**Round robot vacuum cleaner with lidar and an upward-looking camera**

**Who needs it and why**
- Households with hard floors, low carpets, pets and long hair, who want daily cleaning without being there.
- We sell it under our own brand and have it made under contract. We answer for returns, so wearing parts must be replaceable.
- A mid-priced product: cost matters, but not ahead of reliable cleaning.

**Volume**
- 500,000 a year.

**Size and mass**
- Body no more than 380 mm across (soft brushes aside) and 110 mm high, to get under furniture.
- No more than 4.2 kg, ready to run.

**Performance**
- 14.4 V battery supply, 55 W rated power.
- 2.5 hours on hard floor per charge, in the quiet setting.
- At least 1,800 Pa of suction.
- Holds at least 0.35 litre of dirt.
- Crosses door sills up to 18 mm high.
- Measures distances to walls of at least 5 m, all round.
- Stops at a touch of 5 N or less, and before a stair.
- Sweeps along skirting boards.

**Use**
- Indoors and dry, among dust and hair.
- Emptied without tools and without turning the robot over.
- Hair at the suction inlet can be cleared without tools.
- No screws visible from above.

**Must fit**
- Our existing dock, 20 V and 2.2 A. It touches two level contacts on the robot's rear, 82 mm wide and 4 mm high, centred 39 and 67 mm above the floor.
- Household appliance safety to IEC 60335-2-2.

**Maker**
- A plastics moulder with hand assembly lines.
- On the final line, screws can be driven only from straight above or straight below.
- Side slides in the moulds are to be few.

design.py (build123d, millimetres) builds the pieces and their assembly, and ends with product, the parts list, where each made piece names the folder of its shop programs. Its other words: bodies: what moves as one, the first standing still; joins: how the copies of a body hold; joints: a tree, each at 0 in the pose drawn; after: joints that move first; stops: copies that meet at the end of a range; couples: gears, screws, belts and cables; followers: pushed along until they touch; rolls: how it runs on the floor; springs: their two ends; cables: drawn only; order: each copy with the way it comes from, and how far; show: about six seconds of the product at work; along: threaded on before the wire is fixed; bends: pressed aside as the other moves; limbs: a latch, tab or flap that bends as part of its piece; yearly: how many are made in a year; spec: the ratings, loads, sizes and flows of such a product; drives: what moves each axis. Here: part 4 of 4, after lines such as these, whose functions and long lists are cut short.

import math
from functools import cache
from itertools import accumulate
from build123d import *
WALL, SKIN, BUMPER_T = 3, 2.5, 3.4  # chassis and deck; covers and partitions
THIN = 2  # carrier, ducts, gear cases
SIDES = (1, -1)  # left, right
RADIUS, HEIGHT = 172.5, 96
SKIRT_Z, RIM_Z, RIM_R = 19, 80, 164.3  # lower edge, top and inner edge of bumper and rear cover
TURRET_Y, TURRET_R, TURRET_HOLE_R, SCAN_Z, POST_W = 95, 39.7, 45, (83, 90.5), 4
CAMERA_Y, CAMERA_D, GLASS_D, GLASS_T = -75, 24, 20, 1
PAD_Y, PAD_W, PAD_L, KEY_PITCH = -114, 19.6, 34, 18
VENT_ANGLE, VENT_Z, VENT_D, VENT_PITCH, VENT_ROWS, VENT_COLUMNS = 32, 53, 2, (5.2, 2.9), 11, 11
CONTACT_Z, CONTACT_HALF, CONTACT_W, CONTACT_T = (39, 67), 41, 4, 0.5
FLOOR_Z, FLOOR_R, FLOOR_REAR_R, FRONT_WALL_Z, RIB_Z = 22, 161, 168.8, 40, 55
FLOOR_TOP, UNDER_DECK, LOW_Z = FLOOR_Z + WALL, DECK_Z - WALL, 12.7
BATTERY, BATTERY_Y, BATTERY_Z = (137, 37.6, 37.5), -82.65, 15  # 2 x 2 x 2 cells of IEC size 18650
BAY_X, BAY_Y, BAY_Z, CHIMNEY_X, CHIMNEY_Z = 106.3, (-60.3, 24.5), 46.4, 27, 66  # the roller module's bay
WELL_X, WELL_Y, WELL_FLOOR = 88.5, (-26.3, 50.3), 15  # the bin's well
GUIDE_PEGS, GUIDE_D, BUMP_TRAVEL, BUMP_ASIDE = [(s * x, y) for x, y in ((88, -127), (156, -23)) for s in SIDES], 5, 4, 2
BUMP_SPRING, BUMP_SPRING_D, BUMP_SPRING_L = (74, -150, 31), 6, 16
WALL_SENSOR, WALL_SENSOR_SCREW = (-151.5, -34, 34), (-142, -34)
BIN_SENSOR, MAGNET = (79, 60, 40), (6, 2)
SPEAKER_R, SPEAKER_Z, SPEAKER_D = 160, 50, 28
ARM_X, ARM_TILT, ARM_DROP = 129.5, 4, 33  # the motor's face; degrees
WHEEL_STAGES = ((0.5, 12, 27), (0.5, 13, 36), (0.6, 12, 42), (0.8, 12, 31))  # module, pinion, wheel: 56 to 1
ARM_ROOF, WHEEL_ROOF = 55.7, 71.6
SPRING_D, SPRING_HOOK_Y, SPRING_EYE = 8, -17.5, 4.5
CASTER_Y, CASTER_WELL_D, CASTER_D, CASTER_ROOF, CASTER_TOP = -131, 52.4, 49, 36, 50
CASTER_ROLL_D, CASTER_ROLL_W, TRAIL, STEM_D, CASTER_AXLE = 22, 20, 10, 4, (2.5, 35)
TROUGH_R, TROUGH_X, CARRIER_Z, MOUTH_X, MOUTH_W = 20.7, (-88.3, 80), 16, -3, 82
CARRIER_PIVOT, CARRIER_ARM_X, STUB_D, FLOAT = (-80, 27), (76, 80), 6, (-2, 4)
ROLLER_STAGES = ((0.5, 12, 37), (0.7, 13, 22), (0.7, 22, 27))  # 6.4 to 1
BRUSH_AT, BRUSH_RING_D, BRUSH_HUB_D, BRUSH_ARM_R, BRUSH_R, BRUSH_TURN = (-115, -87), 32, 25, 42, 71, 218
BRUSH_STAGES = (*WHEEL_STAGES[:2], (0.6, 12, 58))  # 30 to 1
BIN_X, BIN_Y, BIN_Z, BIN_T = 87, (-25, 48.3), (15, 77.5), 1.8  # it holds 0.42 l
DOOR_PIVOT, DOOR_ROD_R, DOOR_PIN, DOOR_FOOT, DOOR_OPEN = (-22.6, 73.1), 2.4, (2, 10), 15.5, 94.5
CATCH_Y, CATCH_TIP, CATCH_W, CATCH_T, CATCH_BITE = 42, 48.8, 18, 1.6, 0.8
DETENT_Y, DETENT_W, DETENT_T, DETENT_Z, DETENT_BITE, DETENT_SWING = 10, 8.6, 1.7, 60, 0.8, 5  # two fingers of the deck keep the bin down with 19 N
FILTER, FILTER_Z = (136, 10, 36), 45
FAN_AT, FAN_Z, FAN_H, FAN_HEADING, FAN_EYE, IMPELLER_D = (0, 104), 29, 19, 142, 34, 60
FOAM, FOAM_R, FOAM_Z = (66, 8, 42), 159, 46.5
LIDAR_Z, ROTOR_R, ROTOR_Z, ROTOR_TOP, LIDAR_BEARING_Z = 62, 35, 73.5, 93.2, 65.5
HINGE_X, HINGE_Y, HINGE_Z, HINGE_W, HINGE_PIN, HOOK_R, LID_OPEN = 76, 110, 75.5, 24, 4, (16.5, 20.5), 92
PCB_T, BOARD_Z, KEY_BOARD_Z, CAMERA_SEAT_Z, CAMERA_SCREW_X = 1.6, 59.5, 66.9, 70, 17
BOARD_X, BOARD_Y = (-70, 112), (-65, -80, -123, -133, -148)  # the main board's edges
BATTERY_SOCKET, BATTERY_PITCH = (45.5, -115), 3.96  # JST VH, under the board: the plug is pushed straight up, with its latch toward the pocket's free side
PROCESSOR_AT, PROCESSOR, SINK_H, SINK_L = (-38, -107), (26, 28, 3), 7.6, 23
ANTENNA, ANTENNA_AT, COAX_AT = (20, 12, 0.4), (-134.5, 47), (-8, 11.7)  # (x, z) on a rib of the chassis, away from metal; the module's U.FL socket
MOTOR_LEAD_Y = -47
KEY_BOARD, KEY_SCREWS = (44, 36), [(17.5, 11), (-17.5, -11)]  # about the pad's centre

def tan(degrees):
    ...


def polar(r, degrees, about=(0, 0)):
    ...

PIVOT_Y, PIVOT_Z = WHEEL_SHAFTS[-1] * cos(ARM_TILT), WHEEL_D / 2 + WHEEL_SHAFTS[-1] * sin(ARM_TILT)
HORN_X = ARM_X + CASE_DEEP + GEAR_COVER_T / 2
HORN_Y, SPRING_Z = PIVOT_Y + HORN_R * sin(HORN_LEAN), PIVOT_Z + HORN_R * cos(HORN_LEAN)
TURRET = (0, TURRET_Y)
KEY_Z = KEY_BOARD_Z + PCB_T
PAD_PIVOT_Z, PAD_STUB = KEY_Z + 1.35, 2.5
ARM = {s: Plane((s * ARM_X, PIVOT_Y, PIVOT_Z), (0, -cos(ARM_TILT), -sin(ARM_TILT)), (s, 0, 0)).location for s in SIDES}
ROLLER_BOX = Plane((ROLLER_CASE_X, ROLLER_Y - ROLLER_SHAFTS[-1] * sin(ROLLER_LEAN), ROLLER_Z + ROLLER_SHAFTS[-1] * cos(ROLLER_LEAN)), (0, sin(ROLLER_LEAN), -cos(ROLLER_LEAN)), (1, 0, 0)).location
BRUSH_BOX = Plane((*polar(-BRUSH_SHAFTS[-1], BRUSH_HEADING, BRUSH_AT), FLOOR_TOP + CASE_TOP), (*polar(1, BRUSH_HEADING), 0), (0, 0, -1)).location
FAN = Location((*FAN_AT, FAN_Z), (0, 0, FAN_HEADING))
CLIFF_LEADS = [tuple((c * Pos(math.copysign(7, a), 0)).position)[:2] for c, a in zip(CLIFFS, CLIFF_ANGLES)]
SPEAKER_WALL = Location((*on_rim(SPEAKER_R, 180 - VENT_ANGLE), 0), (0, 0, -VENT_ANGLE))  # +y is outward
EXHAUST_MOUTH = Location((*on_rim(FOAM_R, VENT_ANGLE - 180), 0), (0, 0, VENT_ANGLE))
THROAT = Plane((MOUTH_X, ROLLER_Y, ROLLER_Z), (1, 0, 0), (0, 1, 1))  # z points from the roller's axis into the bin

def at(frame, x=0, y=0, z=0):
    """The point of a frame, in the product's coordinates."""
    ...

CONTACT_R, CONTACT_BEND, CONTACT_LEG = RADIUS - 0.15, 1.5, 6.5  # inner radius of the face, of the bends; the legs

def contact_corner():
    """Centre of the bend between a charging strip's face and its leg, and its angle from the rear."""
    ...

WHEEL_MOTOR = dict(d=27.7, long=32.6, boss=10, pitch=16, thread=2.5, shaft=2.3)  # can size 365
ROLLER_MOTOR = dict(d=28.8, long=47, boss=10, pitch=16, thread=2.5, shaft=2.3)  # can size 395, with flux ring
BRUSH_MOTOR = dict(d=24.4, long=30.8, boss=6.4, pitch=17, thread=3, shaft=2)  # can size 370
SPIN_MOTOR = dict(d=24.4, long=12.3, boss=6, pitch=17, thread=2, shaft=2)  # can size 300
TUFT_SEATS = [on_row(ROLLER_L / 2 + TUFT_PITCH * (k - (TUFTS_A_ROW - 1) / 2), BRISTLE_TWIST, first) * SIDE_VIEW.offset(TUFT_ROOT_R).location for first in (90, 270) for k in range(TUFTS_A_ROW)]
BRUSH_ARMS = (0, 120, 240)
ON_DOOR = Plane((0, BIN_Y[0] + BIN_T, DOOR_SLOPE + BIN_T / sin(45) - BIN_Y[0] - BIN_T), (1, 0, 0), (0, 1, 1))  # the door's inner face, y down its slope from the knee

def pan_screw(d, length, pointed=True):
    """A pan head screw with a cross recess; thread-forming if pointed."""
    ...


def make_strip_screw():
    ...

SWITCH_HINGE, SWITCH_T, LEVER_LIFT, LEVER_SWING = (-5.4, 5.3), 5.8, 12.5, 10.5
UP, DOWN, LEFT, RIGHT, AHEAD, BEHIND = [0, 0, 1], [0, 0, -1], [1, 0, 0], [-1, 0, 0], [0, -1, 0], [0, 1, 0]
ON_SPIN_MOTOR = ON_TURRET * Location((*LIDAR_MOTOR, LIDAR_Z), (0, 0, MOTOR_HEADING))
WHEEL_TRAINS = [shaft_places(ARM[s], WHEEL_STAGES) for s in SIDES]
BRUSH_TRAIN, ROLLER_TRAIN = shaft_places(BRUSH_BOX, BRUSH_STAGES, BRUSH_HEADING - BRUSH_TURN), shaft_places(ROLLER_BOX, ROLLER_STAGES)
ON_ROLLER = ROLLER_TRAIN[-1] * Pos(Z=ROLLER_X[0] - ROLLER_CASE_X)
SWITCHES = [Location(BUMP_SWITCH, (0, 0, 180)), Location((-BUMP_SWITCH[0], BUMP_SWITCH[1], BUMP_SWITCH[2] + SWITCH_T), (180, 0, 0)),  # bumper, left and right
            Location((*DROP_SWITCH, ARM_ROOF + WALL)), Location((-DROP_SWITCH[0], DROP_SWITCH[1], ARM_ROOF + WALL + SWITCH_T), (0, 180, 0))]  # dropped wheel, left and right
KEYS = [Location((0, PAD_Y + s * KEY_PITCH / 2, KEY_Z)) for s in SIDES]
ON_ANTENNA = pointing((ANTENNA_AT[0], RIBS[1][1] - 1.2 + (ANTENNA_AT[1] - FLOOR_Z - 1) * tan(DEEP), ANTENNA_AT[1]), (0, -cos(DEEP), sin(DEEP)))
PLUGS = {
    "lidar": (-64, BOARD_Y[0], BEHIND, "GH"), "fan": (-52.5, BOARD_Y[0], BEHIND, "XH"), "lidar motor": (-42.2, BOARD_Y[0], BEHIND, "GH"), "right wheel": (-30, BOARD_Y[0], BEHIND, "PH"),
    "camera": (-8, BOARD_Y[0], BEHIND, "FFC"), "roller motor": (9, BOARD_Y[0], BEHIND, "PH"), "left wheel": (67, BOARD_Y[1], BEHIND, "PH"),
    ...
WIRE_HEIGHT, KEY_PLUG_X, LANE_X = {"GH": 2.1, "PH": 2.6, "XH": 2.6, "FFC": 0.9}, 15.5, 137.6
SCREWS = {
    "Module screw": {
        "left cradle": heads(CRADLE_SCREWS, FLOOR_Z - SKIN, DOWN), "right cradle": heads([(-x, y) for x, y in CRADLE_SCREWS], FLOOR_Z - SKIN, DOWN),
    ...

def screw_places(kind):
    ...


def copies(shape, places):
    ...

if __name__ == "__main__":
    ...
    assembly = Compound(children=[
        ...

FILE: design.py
        *copies(pan_screw(2.9, 9.5), screw_places("Module screw")),  # Module screw
        *copies(pan_screw(2.2, 9.5), screw_places("Long screw")),  # Long screw
        *copies(pan_screw(2.2, 6.5), screw_places("Short screw")),  # Short screw
        *copies(pan_screw(2.5, 5, False), screw_places("Motor screw")),  # Motor screw
        *copies(pan_screw(3, 5, False), screw_places("Brush motor screw")),  # Brush motor screw
        *copies(pan_screw(2, 4, False), screw_places("Lidar motor screw")),  # Lidar motor screw
        *copies(make_strip_screw(), screw_places("Strip screw")),  # Strip screw
    ])


# ---- The product
WHITE, GREY, DARK, BLACK, STEEL = "#f6f6f6 plastic", "#a9abae plastic", "#77797c plastic", "black plastic", "steel"
NAMES = dict(zip(SIDES, ("left", "right")))


def made(material, finish, *names, **words):
    return {name: {"folder": name.lower().replace(" ", "_"), "material": material, "finish": finish, **words} for name in names}


def unit(bought, *parts, **words):
    """A bought unit; each of its parts is (name, material, finish, grams)."""
    return {name: {"bought": bought, "material": material, "finish": finish, "grams": grams, **(words if k == 0 else {})} for k, (name, material, finish, grams) in enumerate(parts)}


def motor(name, bought, grams, sizes):
    d = sizes["thread"]
    threads = [{"male": False, "d": d, "pitch": {2: 0.4, 2.5: 0.45, 3: 0.5}[d], "from": [0, s * sizes["pitch"] / 2, 0], "to": [0, s * sizes["pitch"] / 2, -3.8]} for s in SIDES]
    return unit(bought, (name, "steel", "zinc steel", grams[0]), (name + " shaft", "steel", STEEL, grams[1]), threads=threads)


def one(*names):
    return [f"{name}-1" for name in names]


def some(name, *numbers):
    return [f"{name}-{n}" for n in numbers]


def screws(*uses):
    named = [(use, kind, n) for kind, groups in SCREWS.items() for n, use in enumerate((use for use, places in groups.items() for _ in places), 1)]
    return [f"{kind}-{n}" for use, kind, n in named if use in uses]


def put(names, way, travel=60):
    return {"put": names if isinstance(names, list) else [names], "from": list(way), "travel": travel}


def group(name, first, *steps):
    return {"group": name, "steps": [{"put": first if isinstance(first, list) else [first]}, *steps]}


def hinge(name, on, point, axis, moves=None, **words):
    return {"name": name, "type": "hinge", "on": on, "moves": moves or name, "at": list(point), "axis": list(axis), **words}


def axis_of(place):
    return [round(v, 4) for v in Plane(place).z_dir]


def against(way):
    return [-v for v in way]


# The gear trains, from the motor to the output: (the body that carries the train, the places of its shafts, its stages, the bodies that turn, the gear copy on each)
TRAINS = [(f"{side} arm", train, WHEEL_STAGES, [f"{side} rotor", f"{side} first gear", f"{side} second gear", f"{side} third gear", f"{side} wheel"],
           [f"{name}-{n}" for name in ("Motor pinion", "First gear", "Second gear", "Third gear", "Axle gear")]) for n, (side, train) in enumerate(zip(NAMES.values(), WHEEL_TRAINS), 1)]
TRAINS += [("frame", BRUSH_TRAIN, BRUSH_STAGES, ["brush rotor", "brush first gear", "brush second gear", "side brush"], ["Brush pinion-1", "First gear-3", "Second gear-3", "Brush gear-1"]),
           ("carrier", ROLLER_TRAIN, ROLLER_STAGES, ["roller rotor", "roller first gear", "roller idler", "roller"], ["Motor pinion-3", *one("Roller first gear", "Roller idler", "Roller gear")])]
SWITCH_NAMES = ["left bumper switch", "right bumper switch", "left drop switch", "right drop switch"]
KEY_NAMES = ["power key", "home key"]

PIECES = {
    **made("ABS", WHITE, "Rear cover", "Bottom cover", "Bumper", "Bumper strip", "Lid", "Brush hub"),
    **made("PC-ABS", WHITE, "Turret cap", "Rear panel", "Lid hinge"),
    **made("PC-ABS V0", GREY, "Chassis", "Deck"),  # round the battery and the board
    **made("ABS", GREY, "Bumper trim", "Wheel gear case", "Left wheel cradle", "Right wheel cradle", "Roller carrier", "Left carrier clamp",
           "Right carrier clamp", "Roller guard", "Inlet duct"),
    **made("PA6-GF30", GREY, "Roller gear case", "Roller gear cover", "Brush gear case", "Brush gear cover"),  # the cases bear the motors' heat
    **made("PC", "#b4b5b7 plastic", "Button pad"),
    **made("PC", BLACK, "Cliff window", "Wall sensor window"),  # clear to infrared
    **made("ABS", BLACK, "Camera bezel", "Cliff holder", "Lidar base", "Lidar rotor"),  # carbon black, opaque to infrared
    **made("ABS", "#c8200f plastic", "Lidar hood"),
    **made("PC", "clear", "Dust bin", "Bin door", "Light guide"),
    **made("aluminium 6063-T6", "aluminium", "Heat sink"),
    **made("acetal (POM)", "#efece0 plastic", "First gear", "Third gear", "Roller first gear", "Roller gear", "Brush gear", "Lidar pulley"),
    **made("PA6", "#e6dfc4 plastic", "Motor pinion", "Brush pinion", "Second gear", "Axle gear", "Roller idler"),
    **made("acetal (POM)", GREY, "Left gear cover", "Right gear cover", "Roller end cap", "Caster dome"),
    **made("acetal (POM)", BLACK, "Wheel hub"),
    **made("acetal (POM)", BLACK, "Guard skid", set=True),
    **made("PA6", BLACK, "Caster roller"),
    **made("ABS", "#e8641e plastic", "Roller tube", "Roller drive plug"),
    **made("PA6", "#e8641e plastic", "Roller idle plug"),
    **made("TPU", "#e8641e rubber", "Roller blades"),
    **made("TPU", "black rubber", "Tyre"),
    **made("TPU", "#e9e9e9 rubber", "Brush arms"),
    **made("rubber EPDM", "#55575a rubber", "Guard lip", "Suction throat"),
    **made("rubber EPDM", "black rubber", "Exhaust duct"),
    **made("foam", "#3a3a3a rubber", "Exhaust foam", "Fan gasket", "Inlet gasket", "Door seal", "Camera seal"),
    **made("cold-heading steel C10C", "zinc steel", "Wheel axle", "Caster stem", "Caster axle"),
    **made("stainless steel 304", "stainless steel", "Guard wire", "Bumper spring"),
    **made("spring steel", STEEL, "Wheel spring"),
    **made("phosphor bronze", "nickel", "Charging strip"),
    **made("FR4", "green plastic", "Main board", "Key board"),
    **motor("Wheel motor", "DC motor 365, 14.4 V 6 W, 5400 rpm, with knurled shaft, suppressor and Hall encoder", (67, 3), WHEEL_MOTOR),
    **motor("Roller motor", "DC motor 395, 14.4 V 15 W, 9000 rpm, with knurled shaft and suppressor", (102, 1.8), ROLLER_MOTOR),
    **motor("Brush motor", "DC motor 370, 14.4 V 2.5 W, 10000 rpm, with knurled shaft and suppressor", (50, 1.4), BRUSH_MOTOR),
    **motor("Lidar motor", "DC motor 300, 5 V 0.4 W, 2400 rpm, with knurled shaft, suppressor and socket", (22, 0.5), SPIN_MOTOR),
    **unit("brushless blower motor 14.4 V 30 W, 15000 rpm, 2000 Pa, with Hall sensors and driver", ("Fan housing", "PBT-GF30", BLACK, 100), ("Fan impeller", "PBT-GF30", DARK, 45), ("Fan driver", "FR4", "green plastic", 15)),
    **unit("laser triangulation scanner head 5 V 1.2 W, 6 m, with angle encoder, ring coils, optical link and socket", ("Lidar scanner head", "PC", BLACK, 48), ("Lidar coil", "copper", BLACK, 14)),
    **unit("round drive belt 1.5 mm, endless, 216 long, 70 Shore A", ("Lidar belt", "rubber EPDM", "black rubber", 0.5)),  # stretched 6 %, it pulls 0.6 N a strand
    **unit("lithium-ion battery 14.4 V 5.2 Ah, 8 cells 18650, with protection board and thermistor", ("Battery", "steel", "#e8641e plastic", 420)),
    **unit("quad-core processor module with Wi-Fi and U.FL socket, 5 V 2.5 W", ("Processor module", "FR4", "nickel", 7)),
    **unit("wide-angle camera, 2 megapixel, with flat cable socket", ("Camera", "PC", BLACK, 5)),
    **unit("toughened glass disc 20 x 1", ("Camera window", "glass", "#16181a paint", 0.8)),
    **unit("infrared cliff sensor 3.3 V 20 mA", ("Cliff sensor", "FR4", "green plastic", 1)),
    **unit("infrared distance sensor 3.3 V 30 mA", ("Wall sensor", "PC", BLACK, 3)),
    **unit("Hall sensor board 3.3 V 2 mA", ("Bin sensor", "FR4", "green plastic", 0.6)),
    **unit("speaker 28 mm, 8 ohm 1 W", ("Speaker", "steel", BLACK, 6)),
    **unit("pleated filter 136 x 36 x 10, with frame and gasket", ("Filter frame", "PP", DARK, 9), ("Filter paper", "paper", "#f4f4f0 paint", 5), ("Filter gasket", "foam", "#3a3a3a rubber", 0.5)),
    **unit("centre-grooved pin ISO 8742, 2 x 10", ("Door pin", "stainless steel 303", "stainless steel", 0.25)),
    **unit("ball bearing 693-2RS, 3 x 8 x 4", ("Idle bearing inner", "steel", STEEL, 0.3), ("Idle bearing outer", "steel", STEEL, 0.5)),
    **unit("round wire snap ring 3.7 x 0.45", ("Caster clip", "spring steel", "blackened steel", 0.02), flexible=True),
    **unit("self-adhesive Wi-Fi antenna 2.4 GHz, 20 x 12, with U.FL lead", ("Antenna", "FR4", BLACK, 0.6)),
    **unit("nylon bristle tuft with staple, 15 long", ("Roller bristles", "bristle", BLACK, 0.1)),
    **unit("nylon bristle tuft, 35 long", ("Brush tuft", "PA6", "#eeeeee plastic", 0.2), flexible=True),
    **unit("microswitch with hinged lever, 12.8 x 5.8, 3 A, 0.8 N", ("Microswitch", "pbt", BLACK, 0.5), ("Switch lever", "stainless steel 301", "stainless steel", 0.1)),
    **unit("tactile switch 6 x 6 x 5, surface mount, 1.6 N", ("Key switch", "pa6", BLACK, 0.25), ("Key button", "pom", GREY, 0.03)),
    **unit("countersunk thread-forming screw 2 x 6.5", ("Strip screw", "steel", "zinc steel", 0.17), threads=[{"male": True, "d": 2, "pitch": -0.9, "from": [0, 0, -1], "to": [0, 0, -6.5]}]),
    **{f"{name} bearing {ring}": {"bought": f"BEARING {size}"} for name, size in (("Wheel", 686), ("Roller", 6801), ("Lidar", 6805)) for ring in ("inner", "outer")},
    **{name: {"bought": bought} for name, bought in {
        "Module screw": "TAPPING 2.9x9.5", "Long screw": "TAPPING 2.2x9.5", "Short screw": "TAPPING 2.2x6.5", "Motor screw": "ISO7045 M2.5x5",
        "Brush motor screw": "ISO7045 M3x5", "Lidar motor screw": "ISO7045 M2x4", "Gear pin": "ISO2338 2x14", "Output pin": "ISO2338 2x18", "Idle pin": "ISO2338 3x16", "Bin magnet": "MAGNET 6x2"}.items()}}

BODIES = {"frame": one("Chassis"), **{body: [gear] for _, _, _, bodies, gears in TRAINS for body, gear in zip(bodies, gears)}}
JOINS, JOINTS, STOPS, FOLLOWERS, SPRINGS, ORDER = [], [], [], [], [], []

# The wheel modules
for n, (s, side) in enumerate(NAMES.items(), 1):
    case, cover, axle, hub, out = f"Wheel gear case-{n}", f"{side.title()} gear cover-1", f"Wheel axle-{n}", f"Wheel hub-{n}", [s, 0, 0]
    pins, inner, outer = [*some("Gear pin", 2 * n - 1, 2 * n), f"Output pin-{n}"], f"Wheel bearing inner-{n}", f"Wheel bearing outer-{n}"
    BODIES[f"{side} arm"] = [case, cover, f"Wheel motor-{n}", outer, *pins, *screws(f"{side} motor", f"{side} gears")]
    BODIES[f"{side} rotor"] += [f"Wheel motor shaft-{n}"]
    BODIES[f"{side} wheel"] += [axle, hub, f"Tyre-{n}", inner]
    JOINS += [[outer, case, "press"], [inner, axle, "press"], [f"Axle gear-{n}", axle, "press"], [hub, axle, "press"], [f"Tyre-{n}", hub, "overmould"], [f"Motor pinion-{n}", f"Wheel motor shaft-{n}", "press"],
              *([pin, case, "press"] for pin in pins)]
    JOINTS += [hinge(f"{side} arm", "frame", at(ARM[s]), LEFT, range=[0, ARM_DROP], lifted=True, **({"after": {"side brush": 50}} if s < 0 else {}))]  # a tuft lies ahead of the right tyre
    STOPS += [{"joint": f"{side} arm", "at": 0, "between": [case, "Chassis-1"]}, {"joint": f"{side} arm", "at": ARM_DROP, "between": [cover, "Chassis-1"]}]
    SPRINGS += [{"copy": f"Wheel spring-{n}", "from": ["frame", [s * HORN_X, SPRING_HOOK_Y, SPRING_Z]], "to": [f"{side} arm", [s * HORN_X, HORN_Y, SPRING_Z]]},
                {"copy": f"Bumper spring-{n}", "from": ["bumper", [s * BUMP_SPRING[0], *BUMP_SPRING[1:]]], "to": ["frame", [s * BUMP_SPRING[0], BUMP_SPRING[1] + BUMP_SPRING_L - 0.1, BUMP_SPRING[2]]]}]
    FOLLOWERS += [{"joint": f"{side} bumper switch", "between": [f"Switch lever-{n}", "Bumper-1"], "toward": -1}, {"joint": f"{side} drop switch", "between": [f"Switch lever-{n + 2}", cover], "toward": -1}]
    ORDER += [group(f"{side} wheel", hub, put(f"Tyre-{n}", against(out), 30)),  # moulded on, not pushed on
              group(f"{side} wheel module", case, put([outer, inner], against(out), 20), put([f"Wheel motor-{n}", f"Wheel motor shaft-{n}"], against(out)), put(screws(f"{side} motor"), out, 30),
                    put([f"Motor pinion-{n}", axle, *pins], out, 40), put([f"Axle gear-{n}", f"Second gear-{n}"], out, 20), put([f"First gear-{n}", f"Third gear-{n}"], out, 20),
                    put(cover, out, 20), put(screws(f"{side} gears"), out, 20), put(f"@{side} wheel", against(out), 30))]

# The roller module
BRISTLES = some("Roller bristles", *range(1, len(TUFT_SEATS) + 1))
ROLLER = [*one("Roller tube", "Roller blades", "Roller drive plug", "Roller idle plug", "Idle pin", "Idle bearing inner"), *BRISTLES]
BODIES["carrier"] = [*one("Roller carrier", "Roller gear case", "Roller gear cover", "Roller motor", "Roller bearing outer", "Roller end cap", "Idle bearing outer", "Roller guard", "Guard lip", "Suction throat"),
                     *some("Gear pin", 7, 8), *some("Guard wire", 1, 2), *some("Guard skid", 1, 2), *screws("roller motor", "roller gears", "roller drive")]
BODIES["roller rotor"] += one("Roller motor shaft")
BODIES["roller"] += [*ROLLER, "Roller bearing inner-1"]
JOINS += [[*one("Roller bearing outer", "Roller gear case"), "press"], [*one("Roller bearing inner", "Roller gear"), "press"], ["Motor pinion-3", "Roller motor shaft-1", "press"],
          [*one("Roller blades", "Roller tube"), "overmould"], [*one("Roller drive plug", "Roller tube"), "glue"], [*one("Roller idle plug", "Roller tube"), "glue"],
          [*one("Roller guard", "Roller carrier"), "snap"], [*one("Guard lip", "Roller guard"), "snap"], [*one("Suction throat", "Roller carrier"), "glue"],
          *([f"{name}-{n}", host, how] for name, host, how in (("Guard wire", "Roller guard-1", "overmould"), ("Guard skid", "Roller guard-1", "stake")) for n in (1, 2)),
          *([*one(a, b), "press"] for a, b in (("Idle pin", "Roller idle plug"), ("Idle bearing inner", "Idle pin"), ("Idle bearing outer", "Roller end cap"))),
          *([bristles, "Roller tube-1", "press"] for bristles in BRISTLES), *([pin, "Roller gear case-1", "press"] for pin in some("Gear pin", 7, 8))]
JOINTS += [hinge("carrier", "frame", (0, *CARRIER_PIVOT), LEFT, range=list(FLOAT), lifted=True)]
STOPS += [{"joint": "carrier", "at": FLOAT[0], "between": one("Roller carrier", "Bottom cover")}, {"joint": "carrier", "at": FLOAT[1], "between": one("Roller carrier", "Chassis")}]
ORDER += [group("roller drive", "Roller gear case-1", put(one("Roller bearing outer", "Roller bearing inner"), RIGHT, 20), put(one("Roller motor", "Roller motor shaft"), RIGHT), put(screws("roller motor"), LEFT, 30),
                put(["Motor pinion-3", "Roller gear-1", *some("Gear pin", 7, 8)], LEFT, 30), put("Roller first gear-1", LEFT, 20), put("Roller idler-1", LEFT, 20), put("Roller gear cover-1", LEFT, 20), put(screws("roller gears"), LEFT, 20)),
          group("roller module", "Roller carrier-1", put("@roller drive", LEFT), put(screws("roller drive"), LEFT, 30), put("Suction throat-1", axis_of(THROAT.location), 20)),
          # The blades are moulded on the tube; then the tufting machine drills both and staples the tufts in. The guard is moulded round its wires
          group("end cap", "Roller end cap-1", put(one("Idle bearing outer", "Idle bearing inner"), LEFT, 10)),
          group("roller", "Roller tube-1", put("Roller blades-1", LEFT, 170), *(put(bristles, axis_of(ON_ROLLER * seat), 20) for bristles, seat in zip(BRISTLES, TUFT_SEATS)),
                put("Roller drive plug-1", LEFT, 20), put("Roller idle plug-1", RIGHT, 20), put("Idle pin-1", RIGHT, 20), put("@end cap", RIGHT, 20)),
          group("guard", "Roller guard-1", put(some("Guard wire", 1, 2), UP, 30), put(some("Guard skid", 1, 2), DOWN, 20), put("Guard lip-1", DOWN, 20))]

# The side brush
TUFTS = some("Brush tuft", 1, 2, 3)
BODIES["brush rotor"] += one("Brush motor shaft")
BODIES["side brush"] += [*one("Brush hub", "Brush arms"), *TUFTS, *screws("side brush")]
JOINS += [["Brush pinion-1", "Brush motor shaft-1", "press"], [*one("Brush arms", "Brush hub"), "overmould"], *(["Brush arms-1", tuft_, "overmould"] for tuft_ in TUFTS),
          *([pin, "Brush gear case-1", "press"] for pin in some("Gear pin", 5, 6))]
ORDER += [group("brush drive", "Brush gear case-1", put(one("Brush motor", "Brush motor shaft"), UP), put(screws("brush motor"), DOWN, 30), put(["Brush pinion-1", *some("Gear pin", 5, 6)], DOWN, 20),
                put("Second gear-3", DOWN, 20), put(["First gear-3", "Brush gear-1"], DOWN, 30), put("Brush gear cover-1", DOWN, 30), put(screws("brush gears"), DOWN, 20)),
          # The arms are moulded round hub and tufts in one shot
          group("side brush", "Brush hub-1", put("Brush arms-1", DOWN, 20), *(put(tuft_, (*polar(1, BRUSH_TURN + a), -0.5), 20) for tuft_, a in zip(TUFTS, BRUSH_ARMS)))]

# The caster
BODIES |= {"caster": one("Caster dome", "Caster stem", "Caster clip", "Caster axle"), "caster roller": one("Caster roller")}
JOINS += [[*one("Caster stem", "Caster dome"), "press"], [*one("Caster axle", "Caster dome"), "press"], [*one("Caster clip", "Caster stem"), "snap"]]
JOINTS += [hinge("caster", "frame", (0, CASTER_Y, CASTER_ROOF), UP), hinge("caster roller", "caster", (0, CASTER_Y + TRAIL, CASTER_ROLL_D / 2), LEFT)]
ORDER += [group("caster", "Caster dome-1", put("Caster stem-1", UP, 20), put("Caster clip-1", UP, 10), put("Caster roller-1", DOWN, 30), put("Caster axle-1", LEFT, 45))]

# The lidar and the fan
BODIES |= {"lidar": [*one("Lidar rotor", "Lidar bearing outer", "Lidar scanner head", "Lidar hood"), *screws("hood", "ranging head")], "lidar motor": one("Lidar motor shaft", "Lidar pulley"), "fan": one("Fan impeller")}
JOINS += [[*one(a, b), how] for a, b, how in (("Lidar bearing outer", "Lidar rotor", "press"), ("Lidar bearing inner", "Lidar base", "press"), ("Lidar pulley", "Lidar motor shaft", "press"), ("Lidar coil", "Lidar base", "glue"),
                                              ("Fan gasket", "Inlet duct", "glue"), ("Exhaust foam", "Exhaust duct", "glue"), ("Exhaust duct", "Fan housing", "press"))]
JOINTS += [hinge("lidar", "frame", (*TURRET, LIDAR_BEARING_Z), UP), hinge("lidar motor", "frame", at(ON_SPIN_MOTOR), UP), hinge("fan", "frame", at(FAN), UP)]
ORDER += [group("lidar rotor", "Lidar rotor-1", put(one("Lidar bearing outer", "Lidar bearing inner"), DOWN, 20), put("Lidar scanner head-1", UP, 30), put(screws("ranging head"), UP, 30), put("Lidar hood-1", UP, 30), put(screws("hood"), DOWN, 20)),
          group("lidar", "Lidar base-1", put("Lidar coil-1", UP, 20), put(one("Lidar motor", "Lidar motor shaft"), DOWN, 20), put(screws("lidar motor"), UP, 20), put("Lidar pulley-1", UP, 20), put("@lidar rotor", UP, 20),
                {"put": one("Lidar belt"), "in_place": "wound"}),  # the endless belt is stretched over both pulleys
          group("fan", one("Fan housing", "Fan impeller", "Fan driver"), put("Exhaust duct-1", (*polar(1, FAN_HEADING), 0), 20), put("Exhaust foam-1", (*polar(1, 90 + VENT_ANGLE), 0), 20))]

# The deck with lid, keys and camera; bumper; bin
HINGES, FILTER_PARTS = some("Lid hinge", 1, 2), one("Filter frame", "Filter paper", "Filter gasket")
BIN_LIFT, CATCH_ROOT, CATCH_SWING = 100, 29, 5
BODIES |= {"lid": ["Lid-1", *HINGES], "button pad": one("Button pad"), "bumper": [*one("Bumper", "Wall sensor window", "Bumper trim", "Bumper strip"), *screws("strip")],
           "bin": [*one("Dust bin", "Bin magnet"), *FILTER_PARTS], "bin door": [*one("Bin door", "Inlet gasket", "Door seal"), *some("Door pin", 1, 2)],
           **{name: [f"Key button-{n}"] for n, name in enumerate(KEY_NAMES, 1)}, **{name: [f"Switch lever-{n}"] for n, name in enumerate(SWITCH_NAMES, 1)}}
JOINS += [*([h, "Lid-1", "weld"] for h in HINGES), *([f"Key switch-{n}", "Key board-1", "solder"] for n in (1, 2)), *([f"Charging strip-{n}", "Rear cover-1", "glue"] for n in (1, 2)),
          *([f"Microswitch-{n}", "Chassis-1", "press"] for n in (1, 2, 3, 4)), *([f"Door pin-{n}", "Bin door-1", "press"] for n in (1, 2)),
          *([f"Cliff window-{n}", f"Cliff holder-{(n + 1) // 2}", "glue"] for n in range(1, 13)),
          *([*one(a, b), how] for a, b, how in (("Antenna", "Chassis", "glue"), ("Door seal", "Bin door", "glue"), ("Camera window", "Camera bezel", "glue"), ("Camera seal", "Camera", "glue"), ("Wall sensor window", "Bumper", "weld"), ("Bumper trim", "Bumper", "weld"), ("Speaker", "Chassis", "glue"),
                                                ("Inlet gasket", "Bin door", "glue"), ("Bin magnet", "Dust bin", "glue"), ("Filter frame", "Dust bin", "press"), ("Light guide", "Deck", "press"), ("Processor module", "Main board", "solder"), ("Heat sink", "Processor module", "glue")))]

JOINTS += [hinge("lid", "frame", (0, HINGE_Y, HINGE_Z), RIGHT, range=[0, LID_OPEN], holds_by="hand"),  # its weight keeps it shut, and past the upright, open
           hinge("button pad", "frame", (0, PAD_Y, PAD_PIVOT_Z), LEFT, range=[-1.6, 1.6], holds_by="hand"),  # the keys' own springs centre it
           {"name": "bumper", "type": "slide", "on": "frame", "moves": "bumper", "at": [0, -RADIUS, SKIRT_Z], "axis": BEHIND, "range": [0, BUMP_TRAVEL]},  # it also skews, and yields 2 to either side
           {"name": "bin", "type": "slide", "on": "frame", "moves": "bin", "at": [0, 0, BIN_Z[0]], "axis": UP, "range": [0, BIN_LIFT], "comes_out": True, "holds_by": one("Dust bin", "Deck"), "after": {"lid": LID_OPEN}},
           hinge("bin door", "bin", (0, *DOOR_PIVOT), RIGHT, range=[0, DOOR_OPEN], holds_by=one("Bin door", "Dust bin"), after={"lid": LID_OPEN, "bin": BIN_LIFT, "door catch": CATCH_SWING}),
           *({"name": name, "type": "slide", "on": "frame", "moves": name, "at": list(at(place, z=5)), "axis": DOWN, "range": [0, 0.25]} for name, place in zip(KEY_NAMES, KEYS)),
           *(hinge(name, "frame", at(place, *SWITCH_HINGE, SWITCH_T / 2), against(axis_of(place)), range=[0, LEVER_SWING]) for name, place in zip(SWITCH_NAMES, SWITCHES))]
STOPS += [{"joint": "lid", "at": 0, "between": one("Lid", "Deck")}, {"joint": "lid", "at": LID_OPEN, "between": one("Lid hinge", "Rear panel")},
          *({"joint": "bumper", "at": end, "between": one("Bumper strip", "Chassis")} for end in (0, BUMP_TRAVEL)), {"joint": "bin", "at": 0, "between": one("Dust bin", "Chassis")},
          *({"joint": "bin door", "at": end, "between": one("Bin door", "Dust bin")} for end in (0, DOOR_OPEN))]
FOLLOWERS += [{"joint": name, "between": [f"Key button-{n}", "Button pad-1"], "toward": -1} for n, name in enumerate(KEY_NAMES, 1)]
FOLLOWERS += [{"joint": f"{side} bin detent", "between": [f"{side} bin detent", "Dust bin-1"], "toward": -1} for side in NAMES.values()]
ORDER += [group("lid", "Lid-1", put(HINGES, DOWN, 20)), group("keys", "Key board-1", *(put([f"Key switch-{n}", f"Key button-{n}"], UP, 10) for n in (1, 2))),
          group("camera bezel", "Camera bezel-1", put("Camera window-1", UP, 10)), group("camera", "Camera-1", put("Camera seal-1", UP, 10)),
          group("main board", "Main board-1", put("Processor module-1", UP, 10), put("Heat sink-1", UP, 10)),
          group("deck", "Deck-1", put("Light guide-1", UP, 20), put("@lidar", UP, 50), put(screws("lidar"), UP, 40), put("Turret cap-1", UP, 30), put(screws("cap"), UP, 30),
                put("@lid", UP, 40), put("Rear panel-1", UP, 30), put(screws("panel"), DOWN, 30),
                put("Button pad-1", DOWN, 30), put("@keys", DOWN, 30), put("@camera bezel", DOWN, 30), put("@camera", DOWN, 30), put(screws("key board", "camera"), DOWN, 30)),
          group("rear cover", "Rear cover-1", put(some("Charging strip", 1, 2), BEHIND, 20)),
          group("bumper", "Bumper-1", put("Wall sensor window-1", RIGHT, 10), put("Bumper trim-1", BEHIND, 200)),
          *(group(f"cliff sensor {n}", f"Cliff holder-{n}", put(some("Cliff window", 2 * n - 1, 2 * n), DOWN, 10), put(f"Cliff sensor-{n}", UP, 10)) for n in range(1, 7)),
          group("bin door", "Bin door-1", put("Door seal-1", axis_of(ON_DOOR.location), 10)),
          group("bin", "Dust bin-1", put("Bin magnet-1", BEHIND, 10), put("@bin door", DOWN, 70), put("Door pin-1", LEFT, 15), put("Door pin-2", RIGHT, 15), put("Inlet gasket-1", against(axis_of(THROAT.location)), 10), put(FILTER_PARTS, BEHIND, 20))]

# Onto the chassis
ORDER += [{"put": one("Chassis")}, *(put([f"Microswitch-{n}", f"Switch lever-{n}"], UP) for n in (1, 2, 3, 4)), put(one("Wall sensor", "Bin sensor", "Speaker"), UP), put(screws("sensors"), UP), put("Antenna-1", AHEAD, 10),
          *(put(f"@cliff sensor {n}", DOWN, 20) for n in range(1, 7)), put(screws("cliff holders"), DOWN, 20),
          put("Inlet duct-1", UP), put("Fan gasket-1", UP), put(screws("duct"), UP), put("@fan", UP), put(screws("fan"), UP),
          put("@caster", DOWN, 50), put("@roller module", DOWN), put(one("Left carrier clamp", "Right carrier clamp"), DOWN, 20), put(screws("clamps"), DOWN, 20),
          *(put(f"@{side} wheel module", DOWN, 80) for side in NAMES.values()), put(one("Left wheel cradle", "Right wheel cradle"), DOWN, 30), put(screws("left cradle", "right cradle"), DOWN, 20), put(some("Wheel spring", 1, 2), UP, 20),
          put("@brush drive", UP, 70), put(screws("brush drive"), UP), put("@main board", UP, 30), put(screws("main board"), UP, 30), put("@bin", UP, 70),
          put("@rear cover", BEHIND, 170), put(screws("rear cover"), DOWN, 20), put("@deck", UP, 50), put(screws("deck"), DOWN),  # all leads are laid and plugged in while the deck is off
          put(some("Bumper spring", 1, 2), AHEAD, 30), put("@bumper", AHEAD, 190), put("Bumper strip-1", DOWN, 30), put(screws("strip"), DOWN, 20),
          put("Battery-1", DOWN), put("Bottom cover-1", DOWN, 30), put(screws("bottom cover"), DOWN, 20),
          {"put": ["@roller"], "path": [[-5.5, 0, 0], [0, 0, -50]]}, put("@guard", DOWN, 30), put("@side brush", DOWN, 20), put(screws("side brush"), DOWN, 20)]

JOINTS += [hinge(body, carrier, at(place), LEFT if carrier != "frame" else UP) for carrier, train, _, bodies, _ in TRAINS for body, place in zip(bodies, train)]
COUPLES = [{"follows": bodies[k], "drive": bodies[k + 1], "ratio": -large / small, "between": [gears[k], gears[k + 1]]}
           for _, _, stages, bodies, gears in TRAINS for k, (_, small, large) in reversed(list(enumerate(stages)))]
COUPLES += [{"follows": "lidar motor", "drive": "lidar", "between": one("Lidar pulley", "Lidar rotor"), "belt": "Lidar belt-1"}]


def lead(d, *points, end="frame", finish="black rubber"):
    """A cable through corners, each rounded to a little over three diameters; its last point moves with the body end."""
    points = [Vector(p) for p in points]
    ways = [(b - a).normalized() for a, b in zip(points, points[1:])]
    through = [(points[0], ways[0])]
    for corner, before, after in zip(points[1:], ways, ways[1:]):
        reach = 3.2 * d * tan(before.get_angle(after) / 2)
        through += [(corner - before * reach, before), (corner + after * reach, after)]
    rounded = lambda v: [round(c, 3) for c in v]
    return {"d": d, "finish": finish, "through": [["frame", rounded(p), rounded(way)] for p, way in through] + [[end, rounded(points[-1]), rounded(ways[-1])]]}


def twin(d, *points, tails=((), ()), end="frame"):
    """A red and a black core side by side; at the end each follows its own tail to its terminal."""
    points = [Vector(p) for p in points]
    ways = [(b - a).normalized() for a, b in zip(points, points[1:])]
    cores = []
    for s, finish, tail in zip(SIDES, ("red rubber", "black rubber"), tails):
        line = [points[0] + ways[0].cross(Vector(UP)).normalized() * s * 0.52 * d]
        for corner, before, after in zip(points[1:], ways, ways[1:] + ways[-1:]):
            line.append(line[-1] + before * (corner - line[-1]).dot(before + after) / before.dot(before + after))
        cores.append(lead(d, *line, *tail, end=end, finish=finish))
    return cores


def terminals(frame, sizes):
    return [at(frame, s * sizes["d"] / 3, 0, -sizes["long"] - 1.8) for s in SIDES]


def switch_tails(switch):
    """To a microswitch's common and its normally open terminal."""
    return [[at(switch, x, -11, SWITCH_T / 2), at(switch, x, -5, SWITCH_T / 2)] for x in (-5.08, 0)]


def plug(name):
    """The mouth of a socket on the main board."""
    x, y, _, series = PLUGS[name]
    return x, y, BOARD_Z + PCB_T + WIRE_HEIGHT[series]


def out_of(name, length, rise=0):
    """A lead's start in its plug, and its first corner."""
    (x, y, z), way = plug(name), PLUGS[name][2]
    return (x, y, z), (x + way[0] * length, y + way[1] * length, z + rise)


def left_lane(name, length, z):
    """Round the deck's post and back between the left wheel's hood and its spring."""
    start, corner = out_of(name, length)
    return start, corner, (122, corner[1], z), (LANE_X, -48, z)


def right_lane(name, length, x):
    """Into the channel between the bin's well and the right wheel's hood."""
    start, corner = out_of(name, length)
    return start, corner, (x, *corner[1:])


def key_loop(y):
    """Ahead to y, down, across and up to the key board's socket."""
    (x, _, z), top = plug("keys"), KEY_Z + WIRE_HEIGHT["GH"]
    return [plug("keys"), (x, y, z), (x, y, LOOP_Z), (KEY_PLUG_X, y, LOOP_Z), (KEY_PLUG_X, y, top), (KEY_PLUG_X, PAD_Y - KEY_BOARD[1] / 2, top)]


HALL_X, HALL_Y, HALL_Z = ARM_X - WHEEL_MOTOR["long"] - 1, PIVOT_Y + 6, PIVOT_Z + 11.5
DROP_LEAD_Z = ARM_ROOF + WALL + SWITCH_T / 2
LEG_X, LEG_Y = CONTACT_HALF + 0.1, contact_corner()[0][1] - CONTACT_LEG + 1
CLIFF_PAD_Z = FLOOR_Z - 1.6
LOOP_Y, LOOP_Z, LIDAR_LOOP_Z = -34, 44, 29  # slack in the leads of camera, keys and lidar, so that the deck or the lidar lifts before they are unplugged
COAX = (PROCESSOR_AT[0] + COAX_AT[0], PROCESSOR_AT[1] + COAX_AT[1], BOARD_Z + PCB_T + PROCESSOR[2])

# Rails. Battery: 14.4 V (12 to 16.8), 3.8 A at full power, 6 A fuse. Dock: 20 V 2.2 A through the two strips to the charger, which gives 1.6 A up to 16.8 V.
#   A MOSFET behind the fuse parts the pack from everything else: the power key turns it on, and the microcontroller holds it on until it is switched off or left idle.
#   5 V 3 A from a step-down converter on the main board; 3.3 V 0.4 A from a regulator behind it.
# On the battery's rail: each wheel motor has a DRV8871 bridge that limits it to 0.7 A (0.6 N m), and its Hall encoder shares its six-core lead; the roller motor (1.7 A) and
#   the side brush motor (0.5 A) have a MOSFET, a flyback diode and a shunt each, by which a jam is cut off, on twin leads, and the side brush a resettable fuse too;
#   the fan (2.1 A) has its own driver, on a four-core lead with PWM and speed.
# On 5 V: processor module (its antenna on a coaxial lead), speaker amplifier, and through a load switch lidar head (four cores, through the ring coils) and lidar motor (MOSFET, twin lead).
# On 3.3 V: microcontroller, gyroscope, camera (flat cable), six cliff sensors, wall and bin sensors, two bumper and two drop switches, the key board (three cores).
# There is no stop button: either key, a dropped wheel, a cliff or a missing bin makes the microcontroller cut the drives.
CABLES = [
    *(lead(1.8, (BATTERY_SOCKET[0], y, BOARD_Z - 10), (BATTERY_SOCKET[0], y, z), (x, y, z), (x, BATTERY_Y - BATTERY[1] / 2, z), finish=f"{colour} rubber")
      for k, colour in enumerate(("red", "white", "black", "black")) for x, y, z in [(58 + 2.2 * k, BATTERY_SOCKET[1] + BATTERY_PITCH * (1.5 - k), 31 - 2.2 * k)]),  # 20 AWG
    lead(1.13, COAX, (COAX[0] - 12, COAX[1] + 4, 68.5), (-110, -88, 68.5), (ANTENNA_AT[0], -66, 62), at(ON_ANTENNA, z=ANTENNA[2])),
    lead(3, *left_lane("left wheel", 13.5, 68.5), (LANE_X, HALL_Y, 68.5), (HALL_X, HALL_Y, 68.5), (HALL_X, HALL_Y, HALL_Z), end="left arm"),
    lead(3, *right_lane("right wheel", 21, -HALL_X + 0.8), (-HALL_X + 0.8, HALL_Y, 68.7), (-HALL_X, HALL_Y, HALL_Z), end="right arm"),
    lead(2.6, *right_lane("fan", 12, -101), (-101, 81, 63.7), (-70, 81, 57), at(FAN, 14, 39, FAN_H + 8.8), at(FAN, 14, 6, FAN_H + 8.8)),
    lead(2.6, *right_lane("lidar", 8.6, -104.2), (-104.2, 74, 63.2), (-83, 74, 63.2), (-83, 74, LIDAR_LOOP_Z), (-65, 74, LIDAR_LOOP_Z), (-65, 74, 57), (-36, 76, 59.6), (-18, 95, 59.9), (-2.7, TURRET_Y, LIDAR_Z - 2.1)),
    *twin(1.3, *out_of("roller motor", MOTOR_LEAD_Y - BOARD_Y[0], 3.2), (CHIMNEY_X - 9, MOTOR_LEAD_Y, CHIMNEY_Z + 0.9),
          tails=[[(CHIMNEY_X + 3, MOTOR_LEAD_Y - 0.7, CHIMNEY_Z + 0.9), terminals(ROLLER_BOX, ROLLER_MOTOR)[1]], [(CHIMNEY_X + 4, MOTOR_LEAD_Y + 0.7, CHIMNEY_Z + 0.9), (CHIMNEY_X + 4, -41, 52), terminals(ROLLER_BOX, ROLLER_MOTOR)[0]]], end="carrier"),
    *twin(1, *out_of("brush motor", 5), (-84, -102, 73.4), tails=[[(-90, -104, 73.4), terminals(BRUSH_BOX, BRUSH_MOTOR)[0]], [(-86, -108, 73.4), terminals(BRUSH_BOX, BRUSH_MOTOR)[1]]]),
    *twin(0.9, *right_lane("lidar motor", 16.5, -98.2), (-98.2, 68, 63.2), (-82, 68, 62), (-76, 68, LIDAR_LOOP_Z), (-66, 68, LIDAR_LOOP_Z), (-60, 68, 54), (14, 68, 54), (24, 65, 45.5),
          tails=[[at(ON_SPIN_MOTOR, -5.5 + s, -2.9, -SPIN_MOTOR["long"] - 4)] for s in (-0.6, 0.6)]),
    *twin(1.3, *left_lane("dock", 9.7, 73), (LANE_X, 62, 73), (130, 92, 68), (100, 123, 67), (66, 144, 68),
          tails=[[(56, LEG_Y - 4, CONTACT_Z[0] + 6), (LEG_X, LEG_Y, CONTACT_Z[0])], [(56, LEG_Y - 4, CONTACT_Z[1]), (LEG_X, LEG_Y, CONTACT_Z[1])]][::-1]),
    *twin(0.9, *left_lane("speaker", 6.8, 71), (LANE_X, 60, 71), (127, 84, 62), (100, 86, SPEAKER_Z), at(SPEAKER_WALL, 0, -26, SPEAKER_Z), at(SPEAKER_WALL, 0, -18, SPEAKER_Z),
          tails=[[at(SPEAKER_WALL, s * 9, -0.1, SPEAKER_Z)] for s in SIDES]),
    lead(1.3, *left_lane("bin sensor", 4.5, 65.8), (LANE_X, 69, 65.8), (75, 69, 62), (75, 62, BIN_SENSOR[2] + THIN)),
    *(core for (s, side), switch in zip(NAMES.items(), SWITCHES[2:]) for core in twin(
        0.9, *out_of(f"{side} drop switch", 9 if s > 0 else 50), (s * (LANE_X + 0.6), -52, DROP_LEAD_Z), (s * (LANE_X + 0.6), 15, DROP_LEAD_Z), tails=switch_tails(switch)[::-s])),
    *(core for (s, side), switch in zip(NAMES.items(), SWITCHES) for core in twin(0.9, *out_of(f"{side} bumper switch", 5), (s * 32.5, -138, 46), tails=switch_tails(switch)[::-s])),
    *(lead(1.6, *out_of(f"{side} front cliff", 8), (*CLIFF_LEADS[n], 52), (*CLIFF_LEADS[n], CLIFF_PAD_Z)) for n, side in enumerate(NAMES.values())),
    *(lead(1.6, *out_of(f"{side} side cliff", 7 if s > 0 else 45), (s * 129, -81, 57.5), (*CLIFF_LEADS[n], 57.5), (*CLIFF_LEADS[n], CLIFF_PAD_Z)) for n, (s, side) in enumerate(NAMES.items(), 2)),
    *(lead(1.6, *out_of(f"{side} rear cliff", length, -5.2), *way, (*CLIFF_LEADS[n], 62), (*CLIFF_LEADS[n], CLIFF_PAD_Z)) for n, side, length, way in (  # under the other leads, then outside the left wheel's spring
        (4, "left", 9.5, [(123, -70.5, 58), (143, -45, 58), (153.3, -18, 62), (153.3, 46, 62), (135, 91.5, 62), (106, 120.2, 62)]),
        (5, "right", 12, [(122, -68, 58), (141, -43.5, 58), (151, -18, 62), (151, 46, 62), (133, 90, 62), (103, 117.5, 62), (40, 140, 62), (-28, 140, 62)]))),
    lead(1.4, *out_of("wall sensor", 54), (-150, -38, 63), (-150, -38, WALL_SENSOR[2] + 12)),
    *(lead(0.9, *((x + 1.25 * k, y, z) for x, y, z in key_loop(BOARD_Y[4] - 4.5 + k)), finish=f"{colour} rubber") for k, colour in enumerate(("black", "white", "red"), -1)),
    lead(0.3, *out_of("camera", LOOP_Y - BOARD_Y[0]), (plug("camera")[0], LOOP_Y, CAMERA_SEAT_Z - 2.6), (plug("camera")[0], CAMERA_Y + 9, CAMERA_SEAT_Z - 2.6), finish="#c98a2b plastic")]

product = {
    "name": "Robot vacuum cleaner with lidar",
    "yearly": 500000,
    "pieces": PIECES,
    "bodies": BODIES,
    "joins": JOINS,
    "joints": JOINTS,
    "stops": STOPS,
    "couples": COUPLES,
    "followers": FOLLOWERS,
    "springs": SPRINGS,
    "limbs": [{"name": "door catch", "of": "Bin door-1", "box": [[-CATCH_W / 2 - 1, CATCH_ROOT, DOOR_FOOT - 1], [CATCH_W / 2 + 1, CATCH_TIP + 1, DOOR_FOOT + CATCH_T + 1]],
               "at": [0, CATCH_ROOT, DOOR_FOOT + CATCH_T / 2], "axis": RIGHT, "range": [0, CATCH_SWING], "after": {"lid": LID_OPEN, "bin": BIN_LIFT}},
              *({"name": f"{side} bin detent", "of": "Deck-1", "box": [[min(s * (BIN_X - 1), s * (WELL_X + 3)), DETENT_Y - DETENT_W, DETENT_Z - 2], [max(s * (BIN_X - 1), s * (WELL_X + 3)), DETENT_Y + DETENT_W, UNDER_DECK - 1]],
                 "at": [s * (WELL_X + DETENT_T / 2), DETENT_Y, UNDER_DECK - 1], "axis": [0, -s, 0], "range": [0, DETENT_SWING]} for s, side in NAMES.items())],
    "bends": [*(one("Suction throat", other) for other in ("Chassis", "Inlet gasket", "Bin door")), one("Inlet gasket", "Chassis"), one("Door seal", "Dust bin"), *(one("Filter gasket", other) for other in ("Inlet duct", "Deck", "Turret cap")),
              *([tuft_, other] for tuft_ in TUFTS for other in ("Roller guard-1", "Tyre-2", "Roller blades-1"))],
    "rolls": {"along": AHEAD, "wheels": [["left wheel", "Tyre-1"], ["right wheel", "Tyre-2"], ["caster roller", "Caster roller-1"]]},
    # 0.29 m/s; roller 1250 rpm; side brush and lidar 300 rpm; fan 15000 rpm
    "drives": [*({"joint": f"{side} wheel", "by": [f"Wheel motor-{n}", f"Wheel motor shaft-{n}"], "rated": 0.25, "peak": 0.6, "speed": 490} for n, side in enumerate(NAMES.values(), 1)),
               {"joint": "roller", "by": one("Roller motor", "Roller motor shaft"), "rated": 0.05, "peak": 0.12, "speed": 7500},
               {"joint": "side brush", "by": one("Brush motor", "Brush motor shaft"), "rated": 0.03, "peak": 0.09, "speed": 1800},
               {"joint": "lidar", "by": one("Lidar motor", "Lidar motor shaft"), "rated": 0.004, "peak": 0.01, "speed": 1800},
               {"joint": "fan", "by": one("Fan housing", "Fan impeller"), "rated": 0.015, "peak": 0.02, "speed": 90000}],
    "cables": CABLES,
    "order": ORDER,
    "show": [{"move": {"roll": 300, "lidar": 1080, "side brush": 720, "roller": 1440, "fan": -2880}, "seconds": 2, "steady": True},
             {"move": {"bumper": BUMP_TRAVEL, "lidar": 1260, "side brush": 840, "roller": 1680, "fan": -3360}, "seconds": 0.3, "steady": True},
             {"move": {"roll": 150, "bumper": 0, "lidar": 1800, "side brush": 1200, "roller": 2400, "fan": -4800}, "seconds": 1, "steady": True},
             {"move": {"lid": LID_OPEN}, "seconds": 1}, {"move": {"bin": 70}, "seconds": 0.7}, {"move": {"bin": 0}, "seconds": 0.5}, {"move": {"lid": 0}, "seconds": 0.7}],
    "spec": {"size": [2 * RADIUS, 2 * RADIUS, HEIGHT], "grams": 3800, "volts": 14.4, "watts": 55, "run_hours": 2.5,
             "flows": [{"of": "air", "in": list(at(THROAT.location, z=TROUGH_R)), "out": [0, BIN_Y[1] - FILTER[1] - 5, FILTER_Z], "bore": 6},  # from the roller to the filter
                       {"of": "air", "in": [16, BIN_Y[1], FILTER_Z + 7], "out": list(at(EXHAUST_MOUTH, 0, -5, FOAM_Z)), "bore": 6}]}}  # from the filter through the fan to the foam
